**Background**

Rehabilitation clinics and university laboratories teach people with an arm amputation to steer a prosthesis by muscle signals, and try out learning controllers. They need a robotic prosthetic arm with a right hand that works on a bench in front of the user. Each buyer fits it to its own bench, alters it, and repairs it with hand tools.

**Goals**

- Adult size: 420 to 520 mm from elbow to fingertip.
- Powered turning of the upper arm, elbow bending, wrist turning and bending, and closing of each digit.
- Carry 300 g, lying in the curled fingers or hanging from them, between two places on the bench 300 mm apart, in short moves.
- At least 200°/s unloaded at every arm joint.
- Report every arm joint's angle, the angle at each digit's base, the contact force at each fingertip, and a picture of the object before the palm.

**Constraints**

- Stand: at most 300 mm wide, 180 mm deep and 400 mm high. Electronics may stand beside it. Everything together: at most 4 kg.
- The bench top may be drilled for M5 bolts.
- The arm runs from the buyer's 12 V, 150 W desk supply, which has a four-pin power DIN plug. Mains sockets and a laptop with USB and network sockets are at hand.
- A switch must cut the arm's power without the computer.
- Covers must bear a hand's push of 20 N.
- Indoor use, 15 to 30 °C.
- Five systems a year, with parts and materials at 3,000 euros each.
- The maker is a small mechatronics firm with a machine shop, sheet and profile work, several kinds of 3D printer and an electronics bench. Its suppliers offer castings, mouldings, springs, circuit boards and catalogue parts.

## Design

**What 300 g asks of each joint**

The worst posture is a level forearm with the load on the curled fingers, about 400 mm from the elbow: 0.3 × 9.81 × 0.40 = 1.2 N m. I estimate forearm, wrist and hand at 0.64 kg, centred 225 mm out, which adds 1.4 N m. The elbow therefore needs 2.6 N m.

Wrist bending sees the load at 172 mm (0.5 N m) and the hand (0.3 N m), together 0.8 N m. With the hand bent 60° aside, wrist turning sees 0.8 × sin 60° = 0.7 N m. The upper arm turns about a vertical axis, so gravity asks nothing there.

The moves are short, so I allow half of a servo's stall torque. A fifth can be held for good.

**Hung like an arm, not stood like a robot**

A turntable on the bench with a post under the elbow would need less structure. But the post would stand where the forearm bends down, and the user would see no upper arm. I hang the arm from an overhang instead, with the elbow 131 mm over the bench. A forearm slope of 15° brings the wrist to 72 mm, about as low as the curling fingers allow, and the palm 335 mm out. Turning 27° to each side then spans the 300 mm.

Slotted aluminium profile makes the stand: it is sawn from stock and stays adjustable on the buyer's bench. A welded frame would need a jig and could not be shifted.

The loaded arm tips a loose stand forward with an estimated 0.5 N m. Ballast on the rear rail, 114 mm behind the front edge, would need 0.45 kg just to balance. Twice that, for safety, takes the system from 3.4 to 4.3 kg. So each base tie has a hole for an M5 bolt, 63.5 mm behind the front edge, and each bolt holds 4 N.

**A servo in every arm joint**

Motors in the stand with belts would lighten the arm, but the belts would have to cross a turning shoulder, and drivers and encoders would come extra. I buy bus servos that hold motor, gears, driver and encoder in one case.

| Joint | Needed, N m | Half of stall, N m | Unloaded speed |
|---|---|---|---|
| Shoulder turning | friction, acceleration | 3.0 | 378°/s |
| Elbow | 2.6 | 4.2 | 270°/s |
| Wrist turning | 0.7 | 1.25 | 330°/s |
| Wrist bending | 0.8 | 1.25 | 330°/s |

At the elbow the shoulder's type would leave only 0.4 N m to accelerate the load; the larger one leaves 1.6 N m. The small wrist servos serve both the cost and the elbow's load.

**Keeping the arm's weight off the shoulder servo**

Hung straight on the servo's horn, the arm would put its weight and 2.6 N m of bending into the gearbox bearings. A bought plain slewing ring, 80 mm across, carries both. It hangs from a printed saddle over the overhang.

The servo passes on torque alone. Five steel sleeves on its horn slide in a printed coupler, with 0.8 mm of float, so the ring alone sets the arm's height. At stall each sleeve pushes with 6 / (5 × 0.011) = 109 N. The coupler's 15.6 mm square tenon runs through the ring's bore and sees 6,000 / (0.208 × 15.6³) = 8 MPa of shear.

The wrist-turning servo does carry the hand on its own output bearings, with about 1.1 N m of bending. That saves a second ring, but has yet to be checked against the servo's rated side load. If it is too much, the wrist needs a bearing of its own.

**Printing 54 different pieces**

Shoulder, links, shells, hand and boxes come to 54 different printed pieces. Even at 1,000 euros a mould, tooling would cost 54,000 euros for five systems a year. Powder-printed nylon would need no supports, but filament-printed PLA is cheaper, and many buyers can print their own spares. PLA softens not far above 50 °C, so the servos are set to cut out there.

Link tubes are 25.4 mm square with 3 mm walls, printed standing. The elbow's stall torque of 8.4 N m, on the 1,400 mm³ of section modulus left beside the bolt holes, gives 6 MPa across the layers. The 19.2 mm plugs inside them are weaker at their bolt holes, with 11 MPa, so the adapters are printed on their sides and bend along the layers.

Shells are 2.4 mm thick. The forearm's are printed in two lengths and glued in a half lap.

**One string closes a finger**

A servo at each finger hinge does not fit: the micro servo is 26.6 mm long over its tabs, and the middle segment measures 21 mm between hinges. Motors in the forearm would have their strings pulled whenever the wrist bends. So six 4.5 g servos sit in the hand, five for curling and one for turning the thumb through 14 and 26 teeth.

One braided string closes all three hinges of a finger, and a torsion spring in each hinge reopens it. Closing draws 3 × 1.57 × 4.8 = 22.6 mm. A spool of 7.3 mm radius does that in 177°. The servo's travel must be measured; if it is shorter, spool and guard must grow. At stall the string pulls 0.08 / 0.0073 = 11 N. I estimate 0.9 N at most at the fingertip, still to be tested.

Flat potentiometers sit on the hinge axes, nine in all, including every digit's base. Printed blanks fill the six places without one. In each fingertip a sliding plunger presses a film force sensor, and a small camera looks out of the palm.

**Sharing out 150 W**

The arm servos' stall currents add up to 12.1 A, or 145 W. The 5 W left cannot feed the hand, whose servos can draw 6 × 0.4 A × 5 V = 12 W. The hand therefore has its own 5 V battery pack and controller, and a small computer links it to the laptop.

One daisy chain would overload the servos' 3 A plugs. A fused board feeds three leads instead: 4 A to the shoulder, 5 A to the elbow and 3 A to both wrist servos. Shoulder and elbow each take their current through two plugs. One switch cuts all four drives.

The hand's wires run in two sleeves, clamped in the overhang's side slots by the saddle. Loops in the upper arm and over the wrist give what the joints draw.

**Building it, and getting back in**

1. Screw base, upright, back plate and brace together.
2. Build shoulder and upper arm, with its rear shell, on the loose overhang, then slide it down the upright's slots.
3. Add forearm and wrist.
4. Build the hand on the back of the palm: servos, thumb, fingers, palm board, cover.
5. Screw the hand into its socket, fit the other shells and wire the boxes.

Four screws open the palm. Each string is clamped under its spool's centre screw and can be drawn tight again. Fingers come off at their hinge screws, once their string and leads are drawn out.

**Check against the brief**

- Length: met, 468 mm.
- Powered motions: met.
- 300 g in short moves: met by estimate for the arm's torques, 2.6 of 4.2 N m at the elbow and 0.8 of 1.25 at the wrist. The wrist-turning servo's bearings are unproven, and the curled fingers' hold on the load is to be tested.
- 300 mm carry: met, 2 × 335 × sin 27° = 304 mm.
- Speed: met, 270°/s at the slowest joint.
- Sensing: met for angles and picture, by four encoders, potentiometers at all five digit bases and the camera. The five force sensors must still be calibrated below 0.9 N.
- Stand: met, 267 × 161 × 337 mm over overhang and screw heads.
- Mass: met by estimate, 3.4 kg.
- M5 bolts, supply and laptop connections: met.
- Arm switch: met. The hand has a switch of its own.
- 20 N on covers: 14 MPa in the upper arm's shell supports; the covers themselves are to be tested.
- 30 °C room: to be tested, with the servos' cut-out.
- Hand-tool repair: met for screwed pieces. A broken glued segment is replaced whole.
- Cost: not costed, so the 3,000 euros aren't shown; the parts list must be priced before release. Printing, stock profile, catalogue servos and the missing second ring serve it.

These weak spots remain:

- The full load cannot be held level for long, since a fifth of the elbow's stall is 1.7 N m.
- The hand is meant to carry 300 g lying or hanging in it, and cannot pinch it.
- There are no brakes, so the forearm sinks when switched off or when a hot elbow servo cuts out. This stays open: it needs a rest or an elbow brake, unless the buyers, still to be asked, can do without.
- Wrist travel is 90° each way from palm down, so the palm never faces up.
- The controller must stop the hand before it meets the bench. Its limits have to be set and tried before release.

design.py (build123d, millimetres) builds the pieces and their assembly, and ends with product, the parts list, where each made piece names the folder of its shop programs. Part 1 of 4:

FILE: design.py
"""Bento Arm with a right HANDi Hand, on its desk stand, with its three electronics boxes."""

import math
from bisect import bisect
from collections import namedtuple
from functools import cache
from itertools import accumulate, groupby

from build123d import *


ADD, CUT, KEEP = Mode.ADD, Mode.SUBTRACT, Mode.INTERSECT
BOTH = (-1, 1)
HERE = Location()
X, Y, Z = Vector(1, 0, 0), Vector(0, 1, 0), Vector(0, 0, 1)
PITCH = {1.6: 0.35, 2: 0.4, 2.5: 0.45, 3: 0.5, 4: 0.7, 6: 1, 10: 1.5}  # ISO metric coarse
CLEAR = {1.6: 1.8, 2: 2.4, 2.5: 2.9, 3: 3.4, 4: 4.5, 6: 6.6}  # ISO 273
INSERT = {2: 3, 2.5: 4, 3: 4, 4: 6}  # lengths of the brass heat-set inserts
PILOT = {1.6: 1.3, 2: 1.6}  # where a screw forms its own thread
WASHER = 0.3  # ISO 7089, M1.6 and M2

SHOULDER, ELBOW, WRIST_TURN, WRIST_BEND, THUMB_BEND = -3, -13, 10, 31, 33
ELBOW_HEIGHT, FOREARM = 131, 228

# ---- Stand: 10-series T-slot profile
BAR = 25.4
HALF = BAR / 2
SLOT, LIP, CORE = 6.5, 2.2, 4.5
GROOVES, GROOVE_DEEP = (6.4, 9.2), 0.3  # the fine lines on each side of a slot
CORE_HOLE = 5
RAIL, TIE, UPRIGHT, OVERHANG = 266.7, 76.2, 304.8, 127
EDGE_BREAK = 0.5  # round the upright's sawn ends
POST_Y = 76  # the upright's front face, behind the shoulder axis
BACK_Y, FRONT_Y, TOP = POST_Y + BAR, POST_Y - TIE - HALF, BAR + UPRIGHT
TIE_X = RAIL / 2 - HALF
BRACE, BRACE_SEAT, BRACE_BORE = 104, 5, 12
BRACE_SCREW = POST_Y - FRONT_Y
GUSSET, GUSSET_WIDE, GUSSET_WALL, GUSSET_SCREW = 50.8, 47.6, 5, 19
PLATE_THICK = 5
PLATE_OUTLINE = [(-102, 1), (102, 1), (102, 30), (BAR, 108), (-BAR, 108), (-102, 30)]
PLATE_SCREWS = [(s * x, z) for s in BOTH for x, z in ((89, HALF), (38, HALF), (HALF, 45), (HALF, 95))]
TABLE_HOLE = 5.5  # for an M5 bolt through each tie and the table

# ---- Dynamixel MX servos: output along Z, body toward -X
Servo = namedtuple("Servo", "long wide thick nose lug rows end_y horn circle screw face boss reach")
MX106 = Servo(65.1, 40.2, 46, 14, 19.5, (4, -18, -40), 11, 28, 22, 2.5, 26, 10, 32)
MX64 = Servo(61.1, 40.2, 41, 13, 17, (8, -14, -36), 11, 28, 22, 2.5, 23.5, 10, 32)
MX28 = Servo(50.6, 35.6, 35.5, 12, 14.75, (6, -13, -30), 8.5, 22, 16, 2, 20.5, 8, 30)
LUG_EDGE, LUG_THICK, WAIST, SHEET = 2.8, 5, 4.5, 2
SOCKET_X, PLUG = -20, (10, 6, 8)
PLUG_GRIP = 0.03  # every plug is so much wider than its socket

# ---- Shoulder (heights over the table)
SADDLE_WALL, SADDLE_IN, SADDLE_FOOT, SADDLE_SCREW = 3.2, BAR + 0.2, 259, 16
SERVO_PLATE = 4.8
J1_Z = TOP - BAR - SERVO_PLATE - 0.2 - MX64.thick / 2
RING_Z, RING_D, RING_DISC, RING_HIGH, RING_THICK, RING_BORE = 240, 80, 60, 16, 5, 20
RING_OUTER, RING_INNER = 70, 31  # bolt circles
SPACER_D, SPACER_LONG, SPACER_EDGE = 8, 12, 0.4
COUPLER_D, COUPLER_SCREWS = 44, (45, 90, 180, 270, 315)
DRIVE_PIN, PIN_HOLE, COUPLER_FLOAT = (2.7, 5, 3.5), (5.1, 6), 0.8  # a sleeve on the horn, its hole in the coupler, and the gap between horn and coupler
TENON, TENON_DEEP, ADAPTER_THICK, ADAPTER_FLOOR = 16, 6, 10, 3.5
TENON_PLAY, CRUSH_RIB, CRUSH_RIB_AT = 0.4, 2, 4.5  # off the tenon's width; the round ribs that take it up, and their place on each wall of the socket
COUPLER_Z = (RING_Z + RING_HIGH / 2, J1_Z - MX64.face - COUPLER_FLOAT)
LOOM_SQUEEZE, SADDLE_RIB = 0.3, (14, 2.9)

# ---- Links
TUBE_WALL, PLUG_SIDE, PLUG_LONG, FLANGE, BOLT_Y, BOLT_IN, WEB_HOLE = 3, 19.2, 15, 4.5, 5.5, 5.5, 7
UPPER_WEB = 54.5  # the elbow's end bracket, over the elbow axis
UPPER_TOP = RING_Z - RING_HIGH / 2 - ELBOW_HEIGHT
UPPER_TUBE = (UPPER_WEB + FLANGE, UPPER_TOP - ADAPTER_THICK)
WRIST_WEB = 43  # from the J3 horn to the J4 axis
J3_X = FOREARM - WRIST_WEB - MX28.face
FORE_TUBE = (MX106.reach + FLANGE, 142)
BOLT_PAD = (8, 1)  # long and high, under the bolts at each end of the forearm tube
SIDE_WEB, ARM_FOOT, ARM_SCREW_Y, ARM_HEAD = 22.6, 38, 6.3, (38, 82)
ARM_THICK, ARM_PAD = 5.5, (70, 96)  # a shell arm's foot, and the heights between which the shell lies on its head
CUFF_D, CUFF_END, CUFF_FLOOR, CUFF_SCREW, CUFF_SEAT, SPIGOT_D = 51, 46, 36, 41, 23.5, 40

# ---- Shells: rows of (along, y0, y1, z0, z1, fullness, widest line)
SHELL_WALL, SHELL_PAIR, SHELL_BORE = 2.4, 5, 4.4
UPWARD = Plane((0, 0, 0), x_dir=Z, z_dir=-X)  # the upper arm's rows rise, and their z points back
UPPER_ROWS = [(-10, -48, 51, -33, 34, (2.6, 2.2), -4), (20, -47, 48, -36, 38, (2.5, 2.1), -4), (57, -46, 44, -42, 42, (2.3, 1.9), -4),
              (89, -46, 47, -50, 45, (2.2, 1.8), -4), (110, -47, 49, -58, 47, (2.2, 1.8), -4), (127, -47, 50, -66, 48, (2.2, 1.7), -4)]
UPPER_FRONT = [(2, 2), (4, 2), (5, 14), (7, 24), (12, 34), (25, 51), (50, 78), (90, 78), (90, 140), (2, 140)]
UPPER_REAR = [(-2, -7), (-2, 140), (-70, 140), (-70, 62), (-7, -7)]
FORE_ROWS = [(-2, -41, 44, -34, 37, 2.6, -4), (25, -46, 50, -38, 41, 2.4, -4), (60, -46, 49, -42, 42, 2.3, -4),
             (100, -42, 42, -43, 38, (2.3, 2.4), -4), (140, -36, 33, -43, 31, (2.3, 2.9), -4), (180, -29, 27, -38, 28, (2.2, 2.9), -4)]
FORE_TOP = [(5, 6), (190, 6), (190, 50), (60, 50), (47, 39), (17, 24)]
FORE_BOTTOM = [(5, 1), (7, -15), (27, -33), (60, -58), (190, -58), (190, 1)]
FORE_SEAM, FORE_CROWN = 97, 3
UPPER_LIP, FORE_LIPS = (10, -1, 61.5, 44), {1: (12, 2, 37.5, 38), -1: (8, 2, 25.5, 40)}  # the inner edges of the elbow's openings: an ellipse's centre and half axes, along and across
FORE_POSTS = {1: ((71, 38.2, 30), (130, 30.2, 20)), -1: ((71, 38.2, 30), (122, 38.2, 30))}  # along, the screw's seat, its length
WRIST_ROWS = [(-42, -27, 27, -27, 27, 2.2, 0), (-20, -28, 28, -27, 27, 2.4, 0), (0, -29, 29, -27, 27, 2.7, 0), (26, -29, 29, -27, 27, 2.7, 0)]
WRIST_PLAN = [(-45, 2.5), (-36, 2.5), (-36, 14), (-32, 19), (-16, 23.3), (30, 23.3), (30, 40), (-45, 40)]
WRIST_SIDE = [(-50, 30), (-30, 30), (-12, 17), (17, 13), (21, 10.5), (23, 6)]
WRIST_SCREW = (-36.5, 23.1, 3)

# ---- Palm, from the J4 axis; Z is the back of the hand
PALM_ROWS = [(46, -22, 21, -22, 22, 2, 1), (54, -24, 22, -22, 23, 2.1, 1), (66, -32, 34, -21, 26, (3.2, 2.5), 7), (82, -42, 36, -20, 27, (3, 2.8), 6),
             (100, -50, 34, -19, 25, (2.4, 3), 3), (118, -56, 34, -17, 21, (2.6, 2.7), 3), (130, -46, 28, -14, 18, (3, 2.8), 3), (139, -34, 23, -11, 16, 3, 3), (146, -20, 10, -6, 13, 3, 3)]
PALM_WALL, PALM_SPLIT, COVER_FROM = 2.2, -2, 54
KNUCKLES = {"index": (144, 15, 6, 2, -9, 2), "middle": (153, -6, 6.5, -5, -2, 1), "ring": (143, -29, 5, -10, -8, 3), "little": (125, -50, 3, -21, -6, -4)}  # x, y, z, spread, droop, roll
KNUCKLE_SIDE = {"index": 1, "middle": 1, "ring": -1, "little": -1}  # where the potentiometer lies
KNUCKLE_HALF, KNUCKLE_BACK = 8.8, 14
DUCT_BACK = {"index": KNUCKLE_BACK, "middle": 18, "ring": KNUCKLE_BACK, "little": KNUCKLE_BACK}  # where a knuckle's duct opens into the palm
CLEFTS = [("middle", 9.4, 4), ("ring", 9.4, 9)]  # between the fingers: how far behind that knuckle, and how wide
SENSED = ("index", "middle")  # whose middle joints have a potentiometer
FINGER_SERVOS = {"index": (119, 10.5, 90, 1), "middle": (106, -14, 0, 1), "ring": (108, -32, 0, 1), "little": (83, -27, -90, -1)}  # x, y, heading, the tendon's side
LEAD_SIDE = {"index": -1, "middle": 1, "ring": -1, "little": 1}  # where a servo's lead leaves its pocket
SERVO_TOP, SERVO_LEAN = 0, {"index": 14}  # this servo leans back, so that its groove points at the knuckle
COVER_SCREWS, COVER_SEAT = [(68, -21), (94, 2), (121, -36), (133, 2)], -8
PALM_WEBS = [((57, 63), (20, 40), 5), ((76, 89), (-45, -35), 8), ((112, 116), (-43, -40), PALM_SPLIT), ((112, 116), (-43, -37), 6), ((119, 128), (-9, 20), 16),
             ((130.5, 137), (2, 7.5), PALM_SPLIT), ((133, 137), (-1, 2), PALM_SPLIT)]  # x, y and underside of the webs in clefts too narrow for the nozzle
CAMERA_AT = (122, -17, -10.5)
CAMERA_PLUG, CAMERA_PLUG_AT = (10, 9, 5), Pos(-23, -22, 25) * Rot(35, 0, 0)  # it hangs in its lead over the wrist
HUB_X, HUB_D, HUB_SLOT, HUB_TONGUE, HUB_TIE, HEEL_D = 44, 28, (10, 6), (6.5, 8, 2.4), -4, 36

# ---- Palm board, on the two rear cover posts with its sockets toward the cover
PALM_BOARD_AT = Pos(0, 0, PALM_SPLIT) * Rot(180, 0, 0)
PALM_BOARD = [(54.5, -13), (63.5, -13), (63.5, 3.5), (68.5, 3.5), (68.5, 1.2), (87.5, 1.2), (87.5, -7), (104, -7), (104, 3.8), (96, 3.8), (96, 17), (72.5, 17), (72.5, 25.5), (63.5, 25.5), (54.5, 16.5)]
BOARD_POSTS, COLLAR_D = COVER_SCREWS[:2], 4
Socket = namedtuple("Socket", "long wide high mated")
SOCKETS = {"Sensor loom": Socket(17.9, 5, 6.5, 8.8), "Servo loom": Socket(11.9, 5, 6.5, 8.8), "Digit": Socket(7, 2.9, 4.3, 6.3), "Lead": Socket(5, 2.9, 4.3, 6.3)}  # JST PHD and SH
SOCKET_WALL, SOCKET_FLOOR = 0.5, 1.3
FINGER_COLUMNS = {"little": 76.7, "ring": 82, "index": 87.3, "middle": 92.6}
PALM_SOCKETS = {"sensor loom": ("Sensor loom", 64.5, 7, 0), "servo loom": ("Servo loom", 66, 13.3, 0),  # kind, x, y, turn
                "thumb sensors": ("Digit", 59, -4.5, 0), "thumb servo": ("Lead", 59, 0.8, 0), "turn sensor": ("Lead", 59, -9.8, 0), "turn servo": ("Lead", 100.7, -1.5, 90),
                **{f"{name} sensors": ("Digit", x, 5.7, 90) for name, x in FINGER_COLUMNS.items()},
                **{f"{name} servo": ("Lead", x, 13.5, 90) for name, x in FINGER_COLUMNS.items()}}

# ---- Hitec HS-35HD: output along Z from the top of the case
MICRO_X, MICRO_HALF, MICRO_HIGH, MICRO_TABS, MICRO_TAB_Z, MICRO_HOLES = (-14.6, 4), 3.8, 15.5, (-18.6, 8), (-4.5, -3.5), (-16.9, 6.3)
HORN_Z, HORN_ARM = (1.2, 2.6), (8, 2.4)
MICRO_STALL, MICRO_SPEED = 0.08, 600  # N m, degrees a second
MICRO_LEAD, LEAD_ROOM = (MICRO_X[1], 0, -14), 0.8  # the lead leaves low on the output end, and folds against the case
SPOOL_R, SPOOL_RIM, SPOOL_TOP, SPOOL_GROOVE, SPOOL_HOLE = 7.3, 8.2, 5.2, 3.2, 45
GUARD_D, GUARD_WALL = 17, 1.2  # 0.3 clear of the spool's rims, too little for a slack tendon to pass
GUARD_END = 2.5  # beside the tendon the guard ends square, 0.9 thick
MODULE, PINION_TEETH, GEAR_TEETH, GEAR_WIDE, BACKLASH = 1, 14, 26, 4, 0.2

# ---- Digits: X along the digit from its hinge, Z its back, Y the hinge's axis
Digit = namedtuple("Digit", "wide high corner knuckle face")
FINGER, THUMB, THUMB_ROOT = Digit(14.6, 15.4, 5.5, 7, 8.5), Digit(19, 19, 7.5, 8.8, 10.8), Digit(19, 23, 7.5, 8.8, 10.8)
PROXIMAL_RISE, THUMB_RISE = (1.2, 0), (3.5, -1.5)  # of a base segment's back, at its near and far end
PROXIMAL, MIDDLE, THUMB_PROXIMAL = 36, 21, 31
PROXIMAL_SEAMS, MIDDLE_SEAMS, THUMB_SEAMS = (11, 24), (10.5,), (11.5, 20.5)
FINGER_RANGE, THUMB_RANGE = 90, 70
TENDON_ARM = 4.8  # the tendon's mean lever at a hinge: 3.3 straight, 5.3 half shut, 3.9 shut
DUCT_MOUTH, LIP_R = 3.8, 1.5  # where the tendon enters the tongue, and the radius of each edge that it slides over
GAP, TONGUE, STOP_PLAY, TONGUE_EDGE = 0.3, 3.1, 0.05, 0.5
INSERT_PROUD, BACK_OFF = 0.1, 0.05  # a hinge's screw seats on the insert, clear of the sensor, and is turned back an eighth
DUCT_Y, DUCT_Z, TENDON_Z = (-2, 2), (-3.5, 2.7), -3.2
LEAD_GROOVE, LEAD_ROOF, LEG_RIB = 0.6, 5.2, 0.6  # half the width of the leads' groove over the duct, its height, and the ribs that seat the spring's legs
KNOT_AHEAD = 1.5  # the tendon's knot, ahead of the last knuckle's radius
PEG_D, PEG_LONG, PEG_Y = 2, 1.4, 4.8
POT = [(-8.5, -5.5), (2.1, -5.5), (5.5, -2.1), (5.5, 2.1), (2.1, 5.5), (-8.5, 5.5)]  # Bourns 3382
POT_THICK, ROTOR_D, SHAFT_FLAT = 2.1, 4, 1.5  # Bourns 3382: a D hole of 4.0, 3.5 across its flat
SHAFT_D, SHAFT_BORE, JOURNAL = 3.95, 2.1, 4.2  # the insert turns on its M2 screw, so its bore is drilled
FLAT_TURN = 45  # the insert's flat is turned so far about its hinge that the wiper never meets the gap in its track of 330 degrees
TONGUE_KEY, GEAR_KEY = Rot(0, -FLAT_TURN, 0), Rot(0, FLAT_TURN, 0)
Spring = namedtuple("Spring", "wire pitch preload")
KNUCKLE_SPRING, BASE_SPRING = Spring(0.4, 0.44, 170), Spring(0.45, 0.46, 160)  # music wire; the stronger one lifts a whole digit at its base hinge
COIL_R, COILS, LEG = 2.5, 7, 12
Tip = namedtuple("Tip", "digit seams rows dome sole pad_from pad_flat radius angle toe pad_wide nail")
FINGER_TIP = Tip(FINGER, (10.5, 14, 19.5), ((13, -7.2, 7.2, -7.7, 7.5, (2.6, 3.2), 0), (21, -7.1, 7.1, -8, 6.5, (2.5, 3.2), 0), (31, -6, 6, -8, 4.6, (2.4, 3.2), 0)), 6, -6.6, 11, 23, 4, 55, 5.5, 9.4, 20.5)
THUMB_TIP = Tip(THUMB, (12, 17, 25), ((16, -9.3, 9.3, -9.4, 9.2, (2.5, 3.2), 0), (26, -8.6, 8.6, -9.4, 6.8, (2.5, 3.2), 0), (40, -7, 7, -9, 4.5, (2.6, 3.2), 0.5)), 5, -7.8, 13, 28.5, 5, 46, 9.5, 11, 26)
PLUNGER_D, PLUNGER_RIM, SENSOR_D, SENSOR_Z, PAD = 5.4, 6.8, 7.6, (-2.3, -2), 1.5
PLUNGER_NUB = 4  # FSR 400 Short: the plunger presses inside its active area of 5.1, clear of the spacer ring
SENSOR_TAIL = (12, 6)  # FSR 400 Short: its length from the middle of the head, and its width
GLUE_TRAP = (-1.2, -0.5)  # a groove across the cap's seam; the glue goes above it only, clear of sensor and plunger
BASE_PAD, THUMB_PAD = (13, 22, 35), (12, 20, 65)  # from, to, wrap
THIN_PAD = 1

# ---- Thumb base: X along the thumb, Y its axis of rotation, toward the wrist
THUMB_AT, THUMB_HALF, THUMB_HUB, THUMB_SPLIT = (84, 24, -5), 19.7, 13.5, 14
THUMB_ROWS = [(-13.5, -22, 18, -13, 13, 6, 0), (3, -23, 18, -13.5, 19, 5, 1), (13, -28, 15, -13.5, 22, (3.8, 4.2), 2), (21, -29, 7, -12, 21, (2.9, 3.6), 4), (29, -28, -1, -8, 19.5, (2.6, 2.8), 5), (40, -27, -3, -6, 18, 2.5, 6)]
THUMB_ROLL = -42
THUMB_KNUCKLE = Pos(27, -16, 6) * Rot(THUMB_ROLL, 0, 0) * Rot(0, 2, 0)
THUMB_FLATS = [(12, -9.6), (-20, -13.5), (-60, -40), (-60, 60), (-18, 60), (-2, 16.5), (12, 9.6)]  # the knuckle's sides, seen from its back
THUMB_SERVO = Pos(7.5, -10.3, -3.6) * Rot(THUMB_ROLL, 0, 0) * Rot(0, 0, -90) * Rot(180, 0, 0) * Pos(0, 0, -SPOOL_GROOVE)  # its spool's groove lies in the tendon's plane
GEAR_SCREWS = [(-6, 5), (-6, -5)]
THUMB_SCREWS, THUMB_SCREW_SEAT = [(7.4, 9), (-16.5, 14)], 2
HEEL_PAD = Pos(16.2, -25, -8) * Rot(135, 0, 0)
HEEL_PAD_SIZE = (4.2, 12)
CAP_X, CAP_Y, CAP_Z = (117, 128), (21, 40), (-8, 17.4)  # the cap over the thumb's front pivot screw
CAP_WALL, CAP_HOOK = 1.6, 4
PINION_BEARING = 165  # from the thumb's axis
POST_BACK, POST_FRONT = 8.5, 6

# ---- Boxes
BOX_WALL, BOARD = 2, 1.6
POWER_BOX, POWER_AT = (48, 84, 29), (-49.6, 25.8)  # wide, high, deep; x of its middle, z of its floor
POWER_CORNER, POWER_SWITCH = 7, (3, 15)
POWER_SCREWS = [(-19.5, 17.5), (19.5, 4.5), (19.5, 68)]
BUS_BOARD, BUS_BOARD_AT, BUS_HOLES = (43, 38), (0, 43, 6), [(18, 15.5), (-18, -2.5), (18, -15.5)]
BUS_PADS = {"supply": (-4.5, -13), "switch": (8.5, 8), "bus": (-11, 10), "adapter": (7, -16.5)}
TRUNK, TRUNK_PEGS = Socket(15.6, 7.4, 9.9, 17.6), (5.8, 4.7, 3)  # Molex Micro-Fit 3.0, 2 x 4; its pegs' distance from the pins, pitch and hole
WIRE_PITCH, WIRE_HOLE = 5.4, 1.6
SUPPLY_AT, SUPPLY_D, ADAPTER_XS, ADAPTER_YS, ADAPTER_ZS = (30, 17), 14, (-21.8, 14), (2.5, 13), (19, 27)
USB_A, USB_B, USB_MINI = ((12, 4.5, 9), (16, 8, 15)), ((8, 7.3, 9), (12, 10.5, 18)), ((6.8, 3, 6), (9.5, 7, 20))  # nose and grip of the USB plugs
HAND_BOX, HAND_BOX_AT, PACK = (64, 116, 49), Pos(-172, 60, 1) * Rot(0, 0, -3), (56, 100, 20)
BAND_Y, BAND_WIDE = (-42, 40), 5
MEGA, MEGA_HOLES, MEGA_Z, STACK = (53.3, 101.6), [(-24.1, 36.8), (24.1, 35.5), (-24.1, -45.7), (24.1, -39.4)], 8, 11  # Arduino Mega 2560
MEGA_ROW = 24.13
SHIELD_PLUGS = {"servos": (-17, -30), "sensors": (-6, -35), "switch": (0, -3), "battery": (-12, 40), "camera": (0, 40)}
LOOM_HOLES, LEAD_HOLE_Z = [(-18, 42), (-7, 42)], 36
COMPUTER_BOX, COMPUTER_AT = (62, 94, 22), Pos(-285, 60, 0) * Rot(0, 0, -15)
COMPUTER, COMPUTER_HOLES = (54.6, 86.4), [(s * x, y) for s in BOTH for x, y in ((24.1, 28.6), (21, -37.5))]  # BeagleBone Black
SIDE_WINDOW, BUTTON_WINDOW = (-28, 4), ((-16, -8), (-44, -34))  # in the case's right wall, and in its lid
NETWORK, JACK_X, JACK_D = ((11.7, 8, 13), (14, 11, 14)), -15.5, 5.5  # RJ45 plug; 5.5 x 2.1 barrel jack
SWITCH_D = 20
TENDON_D, SERVO_WIRE, SENSOR_LEAD, THIN_LEAD, WRIST_WIRE, POWER_WIRE, BUS_D, USB_D, SUPPLY_CORD, LOOM_D = 0.5, 0.6, 0.8, 1.1, 1.7, 2.2, 3, 3.6, 5.5, 6
CABLE_TIE, TRUNK_D = 2.5, 5.5
TUBE_TIE = 88  # where the looms are tied to the forearm tube's sides
SLEEVE_TIE = ((6, 33, 26), Vector(-1, 0, 0.8))  # the tie round the left loom in the crook of the elbow, and the loom's direction there
HUB_BUNDLE = [(HUB_TONGUE[1], HUB_TONGUE[2]), (-HUB_TONGUE[1], HUB_TONGUE[2]), (-HUB_TONGUE[1], -WRIST_WIRE), (HUB_TONGUE[1], -WRIST_WIRE)]
TUBE_BUNDLE = [(side * y, z) for side in (1, -1) for y, z in ((HALF, -HALF), (HALF + LOOM_D, 7), (HALF + LOOM_D, 11), (HALF + LOOM_D - 1.7, HALF))[::side]]


# ======== Features

def ring(d, count, first=0):
    """Places on a bolt circle."""
    return [(d / 2 * math.cos(math.radians(first + k * 360 / count)), d / 2 * math.sin(math.radians(first + k * 360 / count))) for k in range(count)]


def corners(u, v):
    return [(a * u, b * v) for a in BOTH for b in BOTH]


def about(half):
    return -half, half


def spot(frame, *point):
    return (frame * Pos(*point)).position


def way(frame, along):
    return spot(frame, *along) - frame.position


def facing(point, along):
    return Plane(point, z_dir=along).location


def block(xs, ys, zs, mode=ADD, at=HERE, radius=0):
    """A rectangular pad or pocket; radius rounds its corners about Z."""
    with BuildSketch(Plane(at).offset(min(zs))) as outline:
        with Locations((sum(xs) / 2, sum(ys) / 2)):
            size = abs(xs[1] - xs[0]), abs(ys[1] - ys[0])
            RectangleRounded(*size, radius) if radius else Rectangle(*size)
    extrude(outline.sketch, abs(zs[1] - zs[0]), mode=mode)


def boss(start, along, d, long, mode=ADD, at=HERE):
    with BuildSketch(Plane(at * facing(start, along))) as outline:
        Circle(d / 2)
    extrude(outline.sketch, long, mode=mode)


def bore(start, along, d, deep, at=HERE):
    boss(start, along, d, deep, CUT, at)


def lead_in(start, along, d, edge=0.4, at=HERE):
    """The chamfer at the mouth of a bore."""
    add(Solid.make_cone(d / 2 + edge, d / 2 - 0.1, edge + 0.1, Plane(at * facing(start, along))), mode=CUT)


def prism(points, span, plane=Plane.XY, mode=ADD, at=HERE):
    """A polygon, extruded over span along the plane's normal."""
    plane = Plane(at * plane.location)
    with BuildSketch(plane.offset(min(span))) as outline:
        Polygon(*points, align=None)
    extrude(outline.sketch, abs(span[1] - span[0]), dir=plane.z_dir, mode=mode)


def side_cut(points, ys, mode=ADD, at=HERE):
    """An outline in X and Z, extruded over ys."""
    prism(points, (-ys[0], -ys[1]), Plane.XZ, mode, at)


def turned(points, mode=ADD):
    """A profile of (radius, z), revolved about Z."""
    with BuildSketch(Plane.XZ) as profile:
        Polygon(*points, align=None)
    revolve(profile.sketch, Axis.Z, mode=mode)


def tapped(piece):
    """The piece's tapped holes, seats for inserts, and pilot holes."""
    for start, along, d, deep in THREADS.get(piece, ()):
        bore(start, along, d, deep)
    for start, along, d, deep in INSERTS.get(piece, ()):
        bore(Vector(start) - along * 0.3, along, d + 1, INSERT[d] + 0.3)
        bore(start, along, d + 0.3, deep)
    for start, along, d, deep in PILOTS.get(piece, ()):
        bore(start, along, PILOT[d], deep)


def largest(shape):
    return max(shape.solids(), key=lambda solid: solid.volume)


def outline_at(x, y0, y1, z0, z1, n, mid):
    """The outline across X at x: y0 to y1 wide at height mid, z0 to z1 high. n: 2 an ellipse, 3 full, 6 nearly square; (above, below) if they differ."""
    y, half, edges = (y0 + y1) / 2, (y1 - y0) / 2, []
    for high, power in zip((z1 - mid, z0 - mid), n):
        turns = [k * math.pi / 400 for k in range(401)]
        rise = [abs(math.sin(t)) ** (2 / power) if 0 < k < 400 else 0 for k, t in enumerate(turns)]
        fine = [(x, y + half * math.copysign(abs(math.cos(t)) ** (2 / power), math.cos(t)), mid + high * r) for t, r in zip(turns, rise)]
        run = [0, *accumulate(math.dist(a, b) for a, b in zip(fine, fine[1:]))]
        spots = [(bisect(run, s := run[-1] * k / 12) - 1, s) for k in range(1, 12)]
        points = [Vector(fine[0]), *(Vector(fine[i]) + (Vector(fine[i + 1]) - Vector(fine[i])) * ((s - run[i]) / (run[i + 1] - run[i])) for i, s in spots), Vector(fine[-1])]
        ways = [Z * math.copysign(run[-1] / 12, sense * high) for sense in (1, -1)]
        edges.append(Edge.make_spline(points, ways, parameters=list(range(13)), scale=False))
    return Wire(edges)


def rounded(s, depth, how):
    """Rows that close the end s over depth: a "dome", a barrel about "y" or "z", or "flat" with an edge of that radius."""
    x, y0, y1, z0, z1, n, mid = s
    y, out = (y0 + y1) / 2, []
    for f in (0.12, 0.2, 0.3, 0.4, 0.5, 0.6, 0.7, 0.8, 0.87, 0.93, 0.97, 0.99, 1):
        fy, fz = {"dome": (f, f), "y": (1, f), "z": (f, 1 - (1 - f) ** 4 * 1.3), "flat": (1, 1)}[how]
        edge = abs(depth) * (1 - f) * (how == "flat")
        out.append((x + depth * (1 - math.sqrt(1 - f * f)), y + (y0 - y) * fy + edge, y + (y1 - y) * fy - edge, mid + (z0 - mid) * fz + edge, mid + (z1 - mid) * fz - edge, n, mid))
    return out


def even(rows):
    """Rows at even steps, on curves that pass through the given ones and never overshoot them: a loft through uneven sections bulges."""
    flat = [(*r[:5], *(r[5] if isinstance(r[5], tuple) else (r[5], r[5])), r[6]) for r in rows]
    steps = [math.hypot(b[0] - a[0], max(abs(v - u) for u, v in zip(a[1:5], b[1:5]))) for a, b in zip(flat, flat[1:])]
    rates = [[(v - u) / h for u, v in zip(a, b)] for a, b, h in zip(flat, flat[1:], steps)]
    slopes = [rates[0], *([2 * p * q / (p + q) if p * q > 0 else 0 for p, q in zip(a, b)] for a, b in zip(rates, rates[1:])), rates[-1]]
    out, count = [], min(max(round(sum(steps) / 15), 20), 40)
    for i in range(count):
        s, k = i * sum(steps) / (count - 1), 0
        while k < len(steps) - 1 and s > steps[k]:
            s, k = s - steps[k], k + 1
        t, h = s / steps[k], steps[k]
        r = [(1 + 2 * t) * (1 - t) ** 2 * a + t * (1 - t) ** 2 * h * p + t * t * (3 - 2 * t) * b + t * t * (t - 1) * h * q for a, b, p, q in zip(flat[k], flat[k + 1], slopes[k], slopes[k + 1])]
        out.append((*r[:5], (r[5], r[6]), r[7]))
    return out


def laid(rows, wall, start, end, past):
    rows = [(*r[:5], r[5] if len(r) > 5 else 2.5, r[6] if len(r) > 6 else (r[3] + r[4]) / 2) for r in rows]
    if wall:
        slope = lambda k, i: (rows[min(k + 1, len(rows) - 1)][i] - rows[max(k - 1, 0)][i]) / (rows[min(k + 1, len(rows) - 1)][0] - rows[max(k - 1, 0)][0])
        rows = [(r[0], *(r[i] + wall * math.hypot(1, slope(k, i)) * (1 if i % 2 else -1) for i in range(1, 5)), *r[5:]) for k, r in enumerate(rows)]
    for sense, how in ((1, start), (-1, end)):
        first, rest = (rows[0], rows[1:]) if sense > 0 else (rows[-1], rows[-2::-1])
        first = (first[0] + sense * (wall if how else -past * bool(wall)), *first[1:])
        rows = ((rounded(first, sense * max(how[0] - wall, 1), how[1]) if how else [first]) + rest)[::sense]
    return even(rows)


def body(rows, wall=0.0, start=None, end=None, at=Plane.XY):
    """A smooth solid along X through rows; start and end close it round. With wall: the room inside."""
    return Solid.make_loft([at * outline_at(*r) for r in laid(rows, wall, start, end, 1.0)])


# ======== Frames of the links

FORWARD = Rot(0, 0, -90)
UPPER = Pos(0, 0, ELBOW_HEIGHT) * FORWARD * Rot(0, 0, SHOULDER)
TURNING = FORWARD * Rot(0, 0, SHOULDER)
FORE = UPPER * Rot(0, -ELBOW, 0)
WRIST = FORE * Pos(FOREARM, 0, 0) * Rot(WRIST_TURN, 0, 0)
HAND = WRIST * Rot(0, -WRIST_BEND, 0)
J1_SEAT = Plane((0, 0, J1_Z), x_dir=-X, z_dir=-Z).location
J2_SEAT = Plane((0, 0, 0), x_dir=-Z, z_dir=-Y).location
J3_SEAT = Plane((J3_X, 0, 0), x_dir=Z, z_dir=X).location
ACROSS = Plane((0, 0, 0), x_dir=X, z_dir=-Y).location
ALONG = Plane((0, 0, 0), x_dir=Z, z_dir=X).location
KNUCKLE = {name: Pos(x, y, z) * Rot(0, 0, spread) * Rot(0, droop, 0) * Rot(roll, 0, 0) for name, (x, y, z, spread, droop, roll) in KNUCKLES.items()}
SERVO_SEAT = {name: Pos(x, y, SERVO_TOP - SPOOL_GROOVE) * Rot(0, -SERVO_LEAN.get(name, 0), 0) * Rot(0, 0, heading) * Rot(180, 0, 0) * Pos(0, 0, -SPOOL_GROOVE) for name, (x, y, heading, _) in FINGER_SERVOS.items()}
THUMB_BASE = Pos(*THUMB_AT) * Rot(0, 0, 90)
GEAR_FACE = THUMB_HALF - GEAR_WIDE
MESH_X, MESH_Z = ring(MODULE * (PINION_TEETH + GEAR_TEETH), 1, PINION_BEARING)[0]
TURN_SEAT = THUMB_BASE * Plane((MESH_X, GEAR_FACE - HORN_Z[0], MESH_Z), x_dir=-Z, z_dir=Y).location
RECESS = THUMB_HALF + GAP
TURN_POT = RECESS + 5.5  # the outer face of the thumb's rotation sensor
KEY_END = RECESS + POST_BACK + 0.2  # its key stands clear of the post, so that the pivot screw tightens on the key alone
KEY_FLOOR = KEY_END - (TONGUE + GAP + FINGER.face + INSERT_PROUD)
POWER = Plane((POWER_AT[0], BACK_Y, POWER_AT[1]), x_dir=X, z_dir=-Y).location
ALONG_X, ALONG_Y = Rot(0, 90, 0), Rot(90, 0, 0)


def run_on(seat, mouth, sense):
    """The angle at which a tendon from a duct's mouth meets its spool."""
    toward = spot(seat.inverse(), *mouth)
    return math.degrees(math.atan2(toward.Y, toward.X) + sense * math.acos(SPOOL_R / math.hypot(toward.X, toward.Y)))


RUN_ON = {name: run_on(seat, spot(KNUCKLE[name], -DUCT_BACK[name], 0, TENDON_Z), -FINGER_SERVOS[name][3]) for name, seat in SERVO_SEAT.items()}
RUN_ON["thumb"] = run_on(THUMB_SERVO, spot(THUMB_KNUCKLE, -THUMB.knuckle - GAP - LIP_R, 0, TENDON_Z), 1)


def lug_holes(s):
    return [(x, side * (s.wide / 2 - LUG_EDGE)) for x in s.rows for side in BOTH] + end_holes(s)


def end_holes(s):
    return [(s.nose - s.long + LUG_EDGE, side * s.end_y) for side in BOTH]


def cheek_holes(s):
    return ring(s.circle, 8, -90)[:5]


def case_threads(s):
    return [((x, y, side * s.lug), Z * -side, 2.5, LUG_THICK) for x, y in lug_holes(s) for side in BOTH] + [((0, 0, -s.thick / 2), Z, 3, 6)]


def horn_threads(s):
    return [((x, y, s.face), -Z, s.screw, s.face - s.thick / 2 - 0.2) for x, y in ring(s.circle, 8)]


def cheek_pilot(frame, half, side=1):
    """Where a hinge screw bites in the far cheek."""
    return spot(frame, 0, -side * half, 0), way(frame, Y * side), 2, half - TONGUE


# Holes that take screws: mouth, direction, size, depth
THREADS = {
    "Base tie": [((0, 0, 0), Z, 6, 16), ((0, 0, TIE), -Z, 6, 16)],
    "Upright": [((s * HALF, 0, 0), Z, 6, 16) for s in BOTH],
    "Overhang": [((s * HALF, 0, 0), Z, 6, 16) for s in BOTH],
    "Slot nut": [((0, 0, 0), -Z, 6, 4.2)],
    "Wrist end bracket": [((WRIST_SCREW[0], s * WRIST_SCREW[2], side * (MX28.lug + SHEET)), Z * -side, 2, SHEET) for s in BOTH for side in BOTH],
    **{f"{name} servo": case_threads(s) for name, s in (("Shoulder", MX64), ("Elbow", MX106), ("Wrist", MX28))},
    **{name: horn_threads(s) for name, s in (("Shoulder horn", MX64), ("Elbow horn", MX106), ("Elbow idler", MX106), ("Wrist horn", MX28), ("Wrist idler", MX28))},
}
INSERTS = {
    "Saddle": [((x, y, RING_Z + RING_THICK / 2 + SPACER_LONG), Z, 4, 8.5) for x, y in ring(RING_OUTER, 6) if abs(y) > 1],
    "Horn coupler": [((x, y, COUPLER_Z[0]), Z, 4, COUPLER_Z[1] - COUPLER_Z[0]) for x, y in ring(RING_INNER, 3)],
    "Tube adapter": [((x, y, 0), Z, 2.5, 5) for x, y in corners(WEB_HOLE, WEB_HOLE)],
    "Shell arm": [((ARM_HEAD[0], s * SHELL_PAIR, ARM_HEAD[1]), -X, 2, 10) for s in BOTH],
    "Forearm tube": [((x, FORE_CROWN + s * SHELL_PAIR, side * HALF), Z * -side, 2, TUBE_WALL + 2) for side in BOTH for x, _, _ in FORE_POSTS[side] for s in BOTH],
    "Wrist adapter": [((MX28.reach, y, z), X, 2.5, CUFF_FLOOR - MX28.reach) for y, z in corners(WEB_HOLE, WEB_HOLE)],
    "Palm back": [((CUFF_SCREW, y, z), Vector(0, -y, -z).normalized(), 3, (SPIGOT_D - HUB_D) / 2 + 0.1) for y, z in ring(SPIGOT_D - 0.4, 4)],
    "Power box": [((x, y, BOX_WALL), Z, 3, 7) for x, y in POWER_SCREWS],
    "Power box base": [((BUS_BOARD_AT[0] + x, BUS_BOARD_AT[1] + y, BUS_BOARD_AT[2]), -Z, 2, BUS_BOARD_AT[2]) for x, y in BUS_HOLES],
    "Hand box": [((x, y, 4), Z, 2, 7.5) for x, y in corners(HAND_BOX[0] / 2 - 3.5, HAND_BOX[1] / 2 - 3.5)],
    "Hand box base": [((x, y, MEGA_Z), -Z, 2.5, 6.8) for x, y in MEGA_HOLES],
    "Computer case lid": [((x, y, 6 + BOARD), Z, 2.5, 7) for x, y in COMPUTER_HOLES],
}
PILOTS = {
    "Palm back": [((x, y, PALM_SPLIT), Z, 2, 7.5) for x, y in COVER_SCREWS]
                 + [(spot(seat, x, 0, MICRO_TAB_Z[0]), way(seat, -Z), 1.6, 5) for seat in SERVO_SEAT.values() for x in MICRO_HOLES]
                 + [(spot(THUMB_BASE, 0, -RECESS - POST_FRONT, 0), -X, 2, POST_FRONT)]
                 + [cheek_pilot(KNUCKLE[name], KNUCKLE_HALF + 0.6, side) for name, side in KNUCKLE_SIDE.items()],
    "Thumb metacarpal": [((x, GEAR_FACE, z), -Y, 2, 5) for x, z in GEAR_SCREWS] + [((0, GEAR_FACE, 0), -Y, 2, 13)],
    "Thumb knuckle": [cheek_pilot(THUMB_KNUCKLE, 15)] + [((THUMB_SPLIT, y, z), X, 2, 4.6) for y, z in THUMB_SCREWS],
    "Micro servo horn": [((0, 0, HORN_Z[1]), -Z, 1.6, 4.2)],
}


# ======== Standard parts

def make_cap_screw(d, long):
    """ISO 4762."""
    head, key = {2: (3.8, 1.5), 2.5: (4.5, 2), 3: (5.5, 2.5), 4: (7, 3)}[d]
    edge = d / 10
    with BuildPart() as part:
        turned([(0, -long), (d / 2 - edge, -long), (d / 2, edge - long), (d / 2, 0), (head / 2, 0), (head / 2, d - edge), (head / 2 - edge, d), (0, d)])
        with BuildSketch(Plane.XY.offset(d)):
            RegularPolygon(key / 2, 6, major_radius=False)
        extrude(amount=-0.55 * d, mode=CUT)
    return part.part


def domed_screw(d, long, head, rim, high, crown):
    with BuildSketch(Plane.XZ) as profile:
        with BuildLine():
            Polyline((crown / 2, high), (0, high), (0, -long), (0.4 * d, -long), (d / 2, d / 10 - long), (d / 2, 0), (head / 2, 0), (head / 2, rim))
            RadiusArc((head / 2, rim), (crown / 2, high), -head / 2)
        make_face()
    revolve(profile.sketch, Axis.Z)


def make_button_screw(d, long):
    """ISO 7380."""
    head, high, key = {3: (5.7, 1.65, 2), 6: (10.5, 3.3, 4)}[d]
    with BuildPart() as part:
        domed_screw(d, long, head, d / 12, high, 1.25 * key)
        with BuildSketch(Plane.XY.offset(high)):
            RegularPolygon(key / 2, 6, major_radius=False)
        extrude(amount=-0.6 * high, mode=CUT)
    return part.part


def make_pan_screw(d, long):
    """ISO 7045."""
    high = 0.8 * d
    with BuildPart() as part:
        domed_screw(d, long, 2 * d, 0.36 * d, high, 1.2 * d)
        with BuildSketch(Plane.XY.offset(high)):
            Rectangle(d, d / 4)
            Rectangle(d / 4, d)
        extrude(amount=-high / 2, mode=CUT)
    return part.part


def make_nut(locking=False):
    """ISO 4032 M3, or ISO 10511 with its nylon ring."""
    with BuildPart() as part:
        with BuildSketch():
            RegularPolygon(5.5 / 2, 6, major_radius=False)
            Circle(1.5, mode=CUT)
        extrude(amount=2.4)
        if locking:
            turned([(1.5, 2.4), (2.6, 2.4), (2.2, 4), (1.5, 4)])
    return part.part


def make_sleeve(inside, outside, long):
    """A washer or a plain spacer."""
    with BuildPart() as part:
        boss((0, 0, 0), Z, outside, long)
        bore((0, 0, 0), Z, inside, long)
    return part.part


def make_insert(d):
    with BuildPart() as part:
        boss((0, 0, 0), -Z, d + 1, INSERT[d])
        bore((0, 0, 0), -Z, d, INSERT[d])
    return part.part


def make_slot_nut():
    with BuildPart() as part:
        block(about(8), about(5.5), (-1.6, 0), radius=1.5)
        boss((0, 0, 0), -Z, 7.6, 4.2)
        tapped("Slot nut")
    return part.part


# ======== Stand

def profile_outline(cells):
    """The outline and the hollows of a slotted profile of one or two cells, as corner points."""
    grooves = [point for u in reversed(GROOVES) for point in ((u + GROOVE_DEEP, HALF), (u, HALF - GROOVE_DEEP), (u - GROOVE_DEEP, HALF))]
    half_slot = grooves + [(SLOT / 2 + 0.4, HALF), (SLOT / 2, HALF - 0.4), (SLOT / 2, HALF - LIP), (7.4, HALF - LIP), (7.4, 9), (2.9, CORE)]
    slot = half_slot + [(-u, v) for u, v in reversed(half_slot)]
    corner = [(1.6 - HALF, HALF), (0.5 - HALF, HALF - 0.5), (-HALF, HALF - 1.6)]
    centres = [HALF, -HALF] if cells == 2 else [0]
    points = [(c + u, v) for c in centres for u, v in slot] + [(centres[-1] + u, v) for u, v in corner] + [(centres[-1] - v, u) for u, v in slot + corner]
    hollows = [[(8.2, 2.9), (1.2, 9.9), (-1.2, 9.9), (-8.2, 2.9), (-8.2, -2.9), (-1.2, -9.9), (1.2, -9.9), (8.2, -2.9)]] * (cells - 1)
    return points + [(-u, -v) for u, v in points], hollows, centres


def profile_bar(cells, start, end, plane=Plane.XY):
    points, hollows, centres = profile_outline(cells)
    with BuildSketch(plane.offset(start)) as outline:
        Polygon(*points, align=None)
        for hollow in hollows:
            Polygon(*hollow, align=None, mode=CUT)
        with Locations(*[(c, 0) for c in centres]):
            Circle(CORE_HOLE / 2, mode=CUT)
    extrude(outline.sketch, end - start, dir=plane.z_dir)


def make_base_rail():
    with BuildPart() as part:
        profile_bar(1, *about(RAIL / 2))
        for side in BOTH:
            bore((0, -HALF, side * TIE_X), Y, CORE_HOLE, BAR)  # lets the key reach the tie's screw
            bore((-HALF, 0, side * HALF), X, CORE_HOLE, BAR)  # and the upright's
    return part.part


def make_tapped_bar(piece, cells, long):
    with BuildPart() as part:
        profile_bar(cells, 0, long)
        tapped(piece)
    return part.part


def make_base_tie():
    """The payload would tip the stand forward with 0.5 N m; a bolt through each tie holds it down against the 4 N that this asks."""
    with BuildPart() as part:
        add(make_tapped_bar("Base tie", 1, TIE))
        bore((0, -HALF, TIE / 2), Y, TABLE_HOLE, BAR)
    return part.part


def make_upright():
    with BuildPart() as part:
        block(about(BAR), about(HALF), (0, UPRIGHT))
        chamfer(part.edges().filter_by(Plane.XY), EDGE_BREAK)
        add(make_tapped_bar("Upright", 2, UPRIGHT), mode=KEEP)
        for side in BOTH:
            bore((side * HALF, -HALF, UPRIGHT - HALF), Y, CORE_HOLE, BAR)  # lets the key reach the overhang's screw
    return part.part


BRACE_OUT = BRACE / math.sqrt(2) - HALF  # from the corner that it braces to its centre line
BRACE_CORNER = Pos(0, BRACE_OUT, 0) * Rot(45, 0, 0)  # that corner in the brace's own frame


def make_brace():
    with BuildPart() as part:
        profile_bar(2, *about(BRACE))
        block(about(BAR + 1), (-2 * BRACE, 0), (0, 2 * BRACE), KEEP, BRACE_CORNER)
        for side in BOTH:
            for foot, up in ((Vector(side * HALF, -BRACE_SCREW, 0), Z), (Vector(side * HALF, 0, BRACE_SCREW), -Y)):
                bore(foot, up, CLEAR[6], BRACE_SEAT, BRACE_CORNER)
                bore(foot + up * BRACE_SEAT, up, BRACE_BORE, BAR, BRACE_CORNER)
    return part.part


def make_gusset():
    """Its corner lies on the X axis; the legs run along -Y and -Z."""
    with BuildPart() as part:
        prism([(0, 0), (-GUSSET, 0), (-GUSSET, -3), (-3, -GUSSET), (0, -GUSSET)], about(GUSSET_WIDE / 2), Plane.YZ)
        prism([(-GUSSET_WALL, -GUSSET_WALL), (6 - GUSSET, -GUSSET_WALL), (-GUSSET_WALL, 6 - GUSSET)], about(BAR), Plane.YZ, CUT)
        for side in BOTH:
            for foot, out in ((Vector(side * HALF, -GUSSET_SCREW, 0), -Z), (Vector(side * HALF, 0, -GUSSET_SCREW), -Y)):
                bore(foot, out, CLEAR[6], GUSSET_WALL)
                bore(foot + out * GUSSET_WALL, out, 11.5, GUSSET)
    return part.part


PLATE_HOLES = [(x, z, CLEAR[6]) for x, z in PLATE_SCREWS] + [(POWER_AT[0] + x, POWER_AT[1] + y, CLEAR[3] + 0.2) for x, y in POWER_SCREWS]
PLATE_CORNER = 3


def make_back_plate():
    with BuildPart() as part:
        with BuildSketch() as outline:
            Polygon(*PLATE_OUTLINE, align=None)
            fillet(outline.vertices(), PLATE_CORNER)
        extrude(amount=PLATE_THICK)
        for x, y, d in PLATE_HOLES:
            bore((x, y, 0), Z, d, PLATE_THICK)
    return part.part


# ======== Bus servos and their brackets

def make_servo(s):
    tail = s.nose - s.long
    with BuildPart() as part:
        with BuildSketch() as outline:
            with Locations((s.nose - s.long / 2, 0)):
                Rectangle(s.long, s.wide)
            chamfer(outline.vertices(), 3)
        extrude(amount=s.lug, both=True)
        between = about(s.lug - LUG_THICK)
        block((tail, tail + WAIST), about(s.wide), between, CUT)
        block((tail + 2 * LUG_EDGE, s.nose - 0.5), about(s.wide / 2 - 2 * LUG_EDGE), about(s.thick / 2), radius=3)
        for side in BOTH:
            waist = side * (s.wide / 2 - WAIST)
            block((tail, s.nose), (waist, side * s.wide), between, CUT)
            block((SOCKET_X - PLUG[0] / 2, SOCKET_X + PLUG[0] / 2), (waist, waist - side * PLUG[1] / 2), about(PLUG[2] / 2), CUT)  # bus socket
        bore((0, 0, s.thick / 2), -Z, 8.05, 10)
        for start, along, d, deep in case_threads(s):
            bore(start, along, d, deep)
    return part.part


def make_horn(s):
    under = s.thick / 2 + 0.2
    with BuildPart() as part:
        turned([(0, under - 10.1), (4, under - 10.1), (4, under), (s.horn / 2, under), (s.horn / 2, s.face), (s.boss / 2, s.face), (s.boss / 2, s.face + 1.6), (s.boss / 2 - 0.4, s.face + 2), (0, s.face + 2)])
        for start, along, d, deep in horn_threads(s):
            bore(start, along, d, deep)
    return part.part


def make_idler(s):
    """The turning ring of the idler bearing, drawn on the horn's side."""
    under = s.thick / 2 + 0.2
    with BuildPart() as part:
        boss((0, 0, under), Z, s.horn, s.face - under)
        bore((0, 0, under), Z, s.boss - 1.95, s.face)
        for start, along, d, deep in horn_threads(s):
            bore(start, along, d, deep)
    return part.part


def make_idler_cap(s):
    with BuildPart() as part:
        turned([(1.6, s.thick / 2), (s.boss / 2 - 1, s.thick / 2), (s.boss / 2 - 1, s.face + 0.1), (s.boss / 2, s.face + 0.1), (s.boss / 2, s.face + 1), (1.6, s.face + 1)])
    return part.part


def channel(web, inside, reach, half):
    """A U of sheet along Y: its web's outside at x = web, its legs at z = +-inside, reaching back to x = reach."""
    sense = math.copysign(1, web - reach)
    with BuildSketch(Plane.XZ) as outline:
        Polygon((reach, inside), (web - sense * SHEET, inside), (web - sense * SHEET, -inside), (reach, -inside),
                (reach, -inside - SHEET), (web, -inside - SHEET), (web, inside + SHEET), (reach, inside + SHEET), align=None)
        fillet([v for v in outline.vertices() if abs(v.X - web) < 0.01], SHEET + 0.4)
        fillet([v for v in outline.vertices() if abs(v.X - web + sense * SHEET) < 0.01], 0.4)
    extrude(outline.sketch, half, both=True)


def make_hinge_bracket(s):
    half, out = s.horn / 2 + (s is MX28), s.face + SHEET
    with BuildPart() as part:
        channel(s.reach, s.face, -3, half)
        bore((0, 0, -out), Z, s.boss + 0.2, 2 * out)
        block((-4, 0), about(s.boss / 2 + 0.1), about(out), CUT)
        for x, y in cheek_holes(s):
            bore((x, y, -out), Z, s.screw + 0.2, 2 * out)
        for x in (s.reach - 15.5, s.reach - 9):
            block((x, x + 4), about(half / 2), about(out), CUT, radius=1)
        for y, z in corners(WEB_HOLE, WEB_HOLE):
            bore((s.reach, y, z), -X, 2.7, SHEET)
        block((s.reach - 3, s.reach), about(3.5), about(12), CUT)
    return part.part


def make_end_bracket(s, web):
    out = s.lug + SHEET
    with BuildPart() as part:
        channel(-web, s.lug, s.nose - s.long + 2 * LUG_EDGE - 0.2, s.end_y + 3)
        for x, y in end_holes(s):
            bore((x, y, -out), Z, 2.7, 2 * out)
        bore((-web, 0, 0), X, 8.2, SHEET)
        for y, z in ring(s.circle, 4, 45) if s is MX28 else corners(WEB_HOLE, WEB_HOLE):
            bore((-web, y, z), X, s.screw + 0.2, SHEET)
        if s is MX28:
            tapped("Wrist end bracket")
    return part.part


def make_side_bracket():
    s = MX106
    with BuildPart() as bent:
        channel(SIDE_WEB, s.lug, s.wide / 2 - 2 * LUG_EDGE + 0.2, (s.rows[1] - s.rows[2]) / 2 + 4)
    with BuildPart() as part:
        add(Pos(sum(s.rows[1:]) / 2, 0, 0) * Rot(0, 0, 90) * bent.part)
        for x in s.rows[1:]:
            bore((x, s.wide / 2 - LUG_EDGE, -s.thick), Z, 2.7, 2 * s.thick)
        for side in BOTH:
            bore((-ARM_FOOT, SIDE_WEB, side * ARM_SCREW_Y), -Y, CLEAR[3], SHEET)
    return part.part


def make_bus_plug():
    with BuildPart() as part:
        Box(PLUG[0] + PLUG_GRIP, PLUG[1], PLUG[2] + PLUG_GRIP)
        block((-1, 1), (PLUG[1] / 2 - 0.6, PLUG[1]), about(PLUG[2]), CUT)
    return part.part

# ======== Shoulder

def make_slewing_ring():
    with BuildPart() as part:
        boss((0, 0, -RING_THICK / 2), Z, RING_D, RING_THICK)
        chamfer(part.edges().filter_by(GeomType.CIRCLE), 0.4)
        bore((0, 0, -RING_THICK), Z, 45, RING_HIGH)
        for x, y in ring(RING_OUTER, 6):
            bore((x, y, -RING_THICK), Z, CLEAR[4], RING_HIGH)
    return part.part


def make_slewing_hub():
    half = [(RING_BORE / 2, RING_HIGH / 2), (RING_DISC / 2, RING_HIGH / 2), (RING_DISC / 2, RING_THICK / 2 + 0.05), (22.45, RING_THICK / 2 + 0.05)]
    with BuildPart() as part:
        turned(half + [(r, -z) for r, z in reversed(half)])
        for x, y in ring(RING_INNER, 3):
            bore((x, y, -RING_HIGH), Z, CLEAR[4], 2 * RING_HIGH)
    return part.part


def make_ring_spacer():
    with BuildPart() as part:
        boss((0, 0, 0), Z, SPACER_D, SPACER_LONG)
        chamfer(part.edges().filter_by(GeomType.CIRCLE), SPACER_EDGE)
        bore((0, 0, 0), Z, CLEAR[4], SPACER_LONG)
    return part.part


def make_saddle():
    """Hangs the slewing ring from the overhang. A rib inside each leg clamps a loom on the floor of the overhang's side slot."""
    out, crest = SADDLE_IN + SADDLE_WALL, HALF + CORE + LOOM_D - LOOM_SQUEEZE
    reach, half = SADDLE_RIB
    with BuildPart() as part:
        block(about(BAR), about(out), (SADDLE_FOOT, TOP + SADDLE_WALL))
        fillet(part.edges().filter_by(Axis.X).group_by(Axis.Z)[-1], 2)
        block(about(BAR), about(out + 8), (SADDLE_FOOT, SADDLE_FOOT + 4), radius=6)
        for start, *_ in INSERTS["Saddle"]:
            boss(start, Z, SPACER_D + 1, 5)
            bore((start[0], start[1], SADDLE_FOOT + 4), Z, 5, 12)
        block(about(BAR + 1), about(SADDLE_IN), (RING_Z, TOP), CUT)
        for side in BOTH:
            prism([(-reach, side * SADDLE_IN), (6 - reach, side * crest), (reach - 6, side * crest), (reach, side * SADDLE_IN)], (TOP - HALF - half, TOP - HALF + half))
        for x, side in corners(SADDLE_SCREW + 2, 1):
            boss((x, side * out, TOP - HALF), Y * side, 11, 2.5)
            bore((x, side * SADDLE_IN, TOP - HALF), Y * side, CLEAR[4], 8)
        for x, y in corners(SADDLE_SCREW, HALF):
            bore((x, y, TOP), Z, CLEAR[6], SADDLE_WALL)
        tapped("Saddle")
    return part.part


J1_LUGS = [(-x, side * (MX64.wide / 2 - LUG_EDGE)) for x in MX64.rows[::2] for side in BOTH]
PLATE_SCREW_X = -19


def make_servo_plate():
    """Its tongues lie in the overhang's slots and take the shoulder's torque."""
    under, lug = TOP - BAR, J1_Z + MX64.lug
    with BuildPart() as part:
        block((-25, 46), about(21), (under - SERVO_PLATE, under), radius=3)
        for side in BOTH:
            block((-12, 42), (side * 14.7, side * 21), (lug, under))
            block((-9, 44), (side * HALF - 3.1, side * HALF + 3.1), (under, under + 2), radius=1)
            bore((PLATE_SCREW_X, side * HALF, under), -Z, CLEAR[6], SERVO_PLATE)
        for x, y in J1_LUGS:
            bore((x, y, lug), Z, CLEAR[2.5], 10)
            bore((x, y, lug + 5.5), Z, 5, 10)
    return part.part


COUPLER_HOLES = [ring(MX64.circle, 1, angle)[0] for angle in COUPLER_SCREWS]


def make_horn_coupler():
    """The horn's five pins turn it and are free to slide in it, so the slewing ring alone sets the arm's height.
    Its square tenon passes the torque through the hub's bore to the shoulder adapter, with 8 MPa of shear at stall."""
    low, high = COUPLER_Z
    r, end, flats = RING_BORE / 2 - 0.1, low - RING_HIGH - TENON_DEEP, about((TENON - TENON_PLAY) / 2)
    with BuildPart() as part:
        block(flats, flats, (end, low))
        chamfer(part.edges().group_by(Axis.Z)[0], 0.6)
        turned([(0, end), (r - 0.6, end), (r, end + 0.6), (r, low), (0, low)], KEEP)
        boss((0, 0, low), Z, COUPLER_D, high - low)
        bore((0, 0, high), -Z, MX64.boss + 0.6, 2.2)
        for x, y in COUPLER_HOLES:
            bore((x, y, high), -Z, *PIN_HOLE)
            lead_in((x, y, high), -Z, PIN_HOLE[0], 0.3)
        tapped("Horn coupler")
    return part.part


# ======== Links

def tube_plug(at):
    """The square plug that a link tube is bolted over, along Z of at."""
    with BuildPart(mode=Mode.PRIVATE) as plug:
        block(about(PLUG_SIDE / 2), about(PLUG_SIDE / 2), (0, PLUG_LONG), radius=1)
        chamfer(plug.edges().group_by(Axis.Z)[-1], 0.6)
        for side in BOTH:
            bore((-HALF, side * BOLT_Y, BOLT_IN), X, CLEAR[3], BAR)
    add(at * plug.part)


def make_tube_adapter():
    with BuildPart() as part:
        block(about(14), about(18), (0, FLANGE), radius=2)
        tube_plug(Pos(0, 0, FLANGE))
        tapped("Tube adapter")
    return part.part


def make_shoulder_adapter():
    """Eight crush ribs in its socket centre the coupler's tenon; the three screws clamp both to the slewing hub, and carry the arm's weight."""
    floor, rib = UPPER_TOP - TENON_DEEP - 0.5, (TENON - TENON_PLAY + CRUSH_RIB) / 2
    with BuildPart() as part:
        boss((0, 0, UPPER_TOP), -Z, COUPLER_D, ADAPTER_THICK)
        tube_plug(Pos(0, 0, UPPER_TUBE[1]) * Rot(180, 0, 0))
        block(about(TENON / 2), about(TENON / 2), (floor, UPPER_TOP), CUT, radius=2)
        for x, y in corners(rib, CRUSH_RIB_AT) + corners(CRUSH_RIB_AT, rib):
            boss((x, y, floor), Z, CRUSH_RIB, TENON_DEEP - 0.5)
        for x, y in ring(RING_INNER, 3):
            bore((x, y, UPPER_TOP), -Z, CLEAR[4], ADAPTER_FLOOR)
            bore((x, y, UPPER_TOP - ADAPTER_FLOOR), -Z, 7.4, ADAPTER_THICK)
    return part.part


J3_LUGS = [(side * (MX28.wide / 2 - LUG_EDGE), z) for z in MX28.rows[:2] for side in BOTH]


def make_servo_adapter():
    """Holds the wrist rotation servo across the end of the forearm tube."""
    back, lug = FORE_TUBE[1], J3_X - MX28.lug
    with BuildPart() as part:
        block((-18, HALF), about(19), (back, lug), at=ALONG, radius=3)
        block((J3_X - MX28.thick / 2 - 0.2, lug), about(MX28.wide / 2 - 2 * LUG_EDGE + 0.15), about(BAR), CUT)
        tube_plug(Pos(back, 0, 0) * ALONG * Rot(180, 0, 0))
        for y, z in J3_LUGS:
            bore((lug, y, z), -X, CLEAR[2.5], 10)
            bore((lug - 5.2, y, z), -X, 4.9, 3)
    return part.part


def square_tube(start, end, at=HERE):
    block(about(HALF), about(HALF), (start, end), at=at, radius=1)
    block(about(HALF - TUBE_WALL), about(HALF - TUBE_WALL), (start, end), CUT, at)
    for side in BOTH:
        for z in (start + BOLT_IN, end - BOLT_IN):
            bore((-BAR, side * BOLT_Y, z), X, CLEAR[3], 2 * BAR, at)


def make_upper_tube():
    with BuildPart() as part:
        square_tube(*UPPER_TUBE)
    return part.part


def make_forearm_tube():
    long, high = BOLT_PAD
    with BuildPart() as part:
        for end, sense in zip(FORE_TUBE, (1, -1)):
            side_cut([(end + sense * x, side * z) for side in BOTH for x, z in ((0, HALF + high), (long, HALF + high), (long + high, HALF))[::side]], about(HALF - 1.5))
        square_tube(*FORE_TUBE, ALONG)
        for x in (FORE_TUBE[0] + long, FORE_TUBE[1] - long):
            for side in BOTH:
                bore((x, -HALF, side * BOLT_Y), Y, 2, BAR)
        for x in (66, 112):
            block((x - 11, x + 11), about(3), (-HALF - 1, 0), CUT, ACROSS, radius=2.9)  # the bus cable's notches
        tapped("Forearm tube")
    return part.part


def make_shell_arm():
    """Carries an upper arm shell from a side bracket of the elbow servo. 20 N on the shell's rim put 14 MPa in its neck."""
    x, face, (low, high) = ARM_HEAD[0], SIDE_WEB + ARM_THICK, ARM_PAD
    with BuildPart() as part:
        side_cut([(SIDE_WEB, 30), (face, 30), (face, 50), (x, low), (x, high), (x - 6, high), (x - 10, low), (SIDE_WEB, 56)], about(12))
        for side in BOTH:
            bore((SIDE_WEB, side * ARM_SCREW_Y, ARM_FOOT), X, CLEAR[3], ARM_THICK)
        tapped("Shell arm")
    return part.part


def make_wrist_adapter():
    with BuildPart() as part:
        boss((MX28.reach, 0, 0), X, CUFF_D, CUFF_END - MX28.reach)
        chamfer(part.edges().filter_by(GeomType.CIRCLE), 0.6)
        bore((CUFF_FLOOR, 0, 0), X, SPIGOT_D + 0.2, CUFF_END)
        lead_in((CUFF_END, 0, 0), -X, SPIGOT_D + 0.2)
        block(about(3), about(12), (0, CUFF_END), CUT, ALONG, radius=2)  # for the hand's leads
        for start, along, *_ in INSERTS["Palm back"]:
            bore(Vector(start) + along, -along, CLEAR[3], 8)
            bore(Vector(CUFF_SCREW, 0, 0) - along * CUFF_SEAT, -along, 6.2, 2)
        tapped("Wrist adapter")
    return part.part


# ======== Shells

def shell_screw_hole(foot, out, seat):
    bore(foot, out, CLEAR[2], seat)
    bore(Vector(foot) + out * seat, out, SHELL_BORE, 20)


def blunt_lip(along, across, long, wide, plane=Plane.XY):
    """Leaves a land of about 1 where an elbow opening runs out slantwise through the wall."""
    with BuildSketch(plane) as outline:
        with Locations((along, across)):
            Ellipse(long, wide)
    extrude(outline.sketch, 70, both=True, mode=CUT)
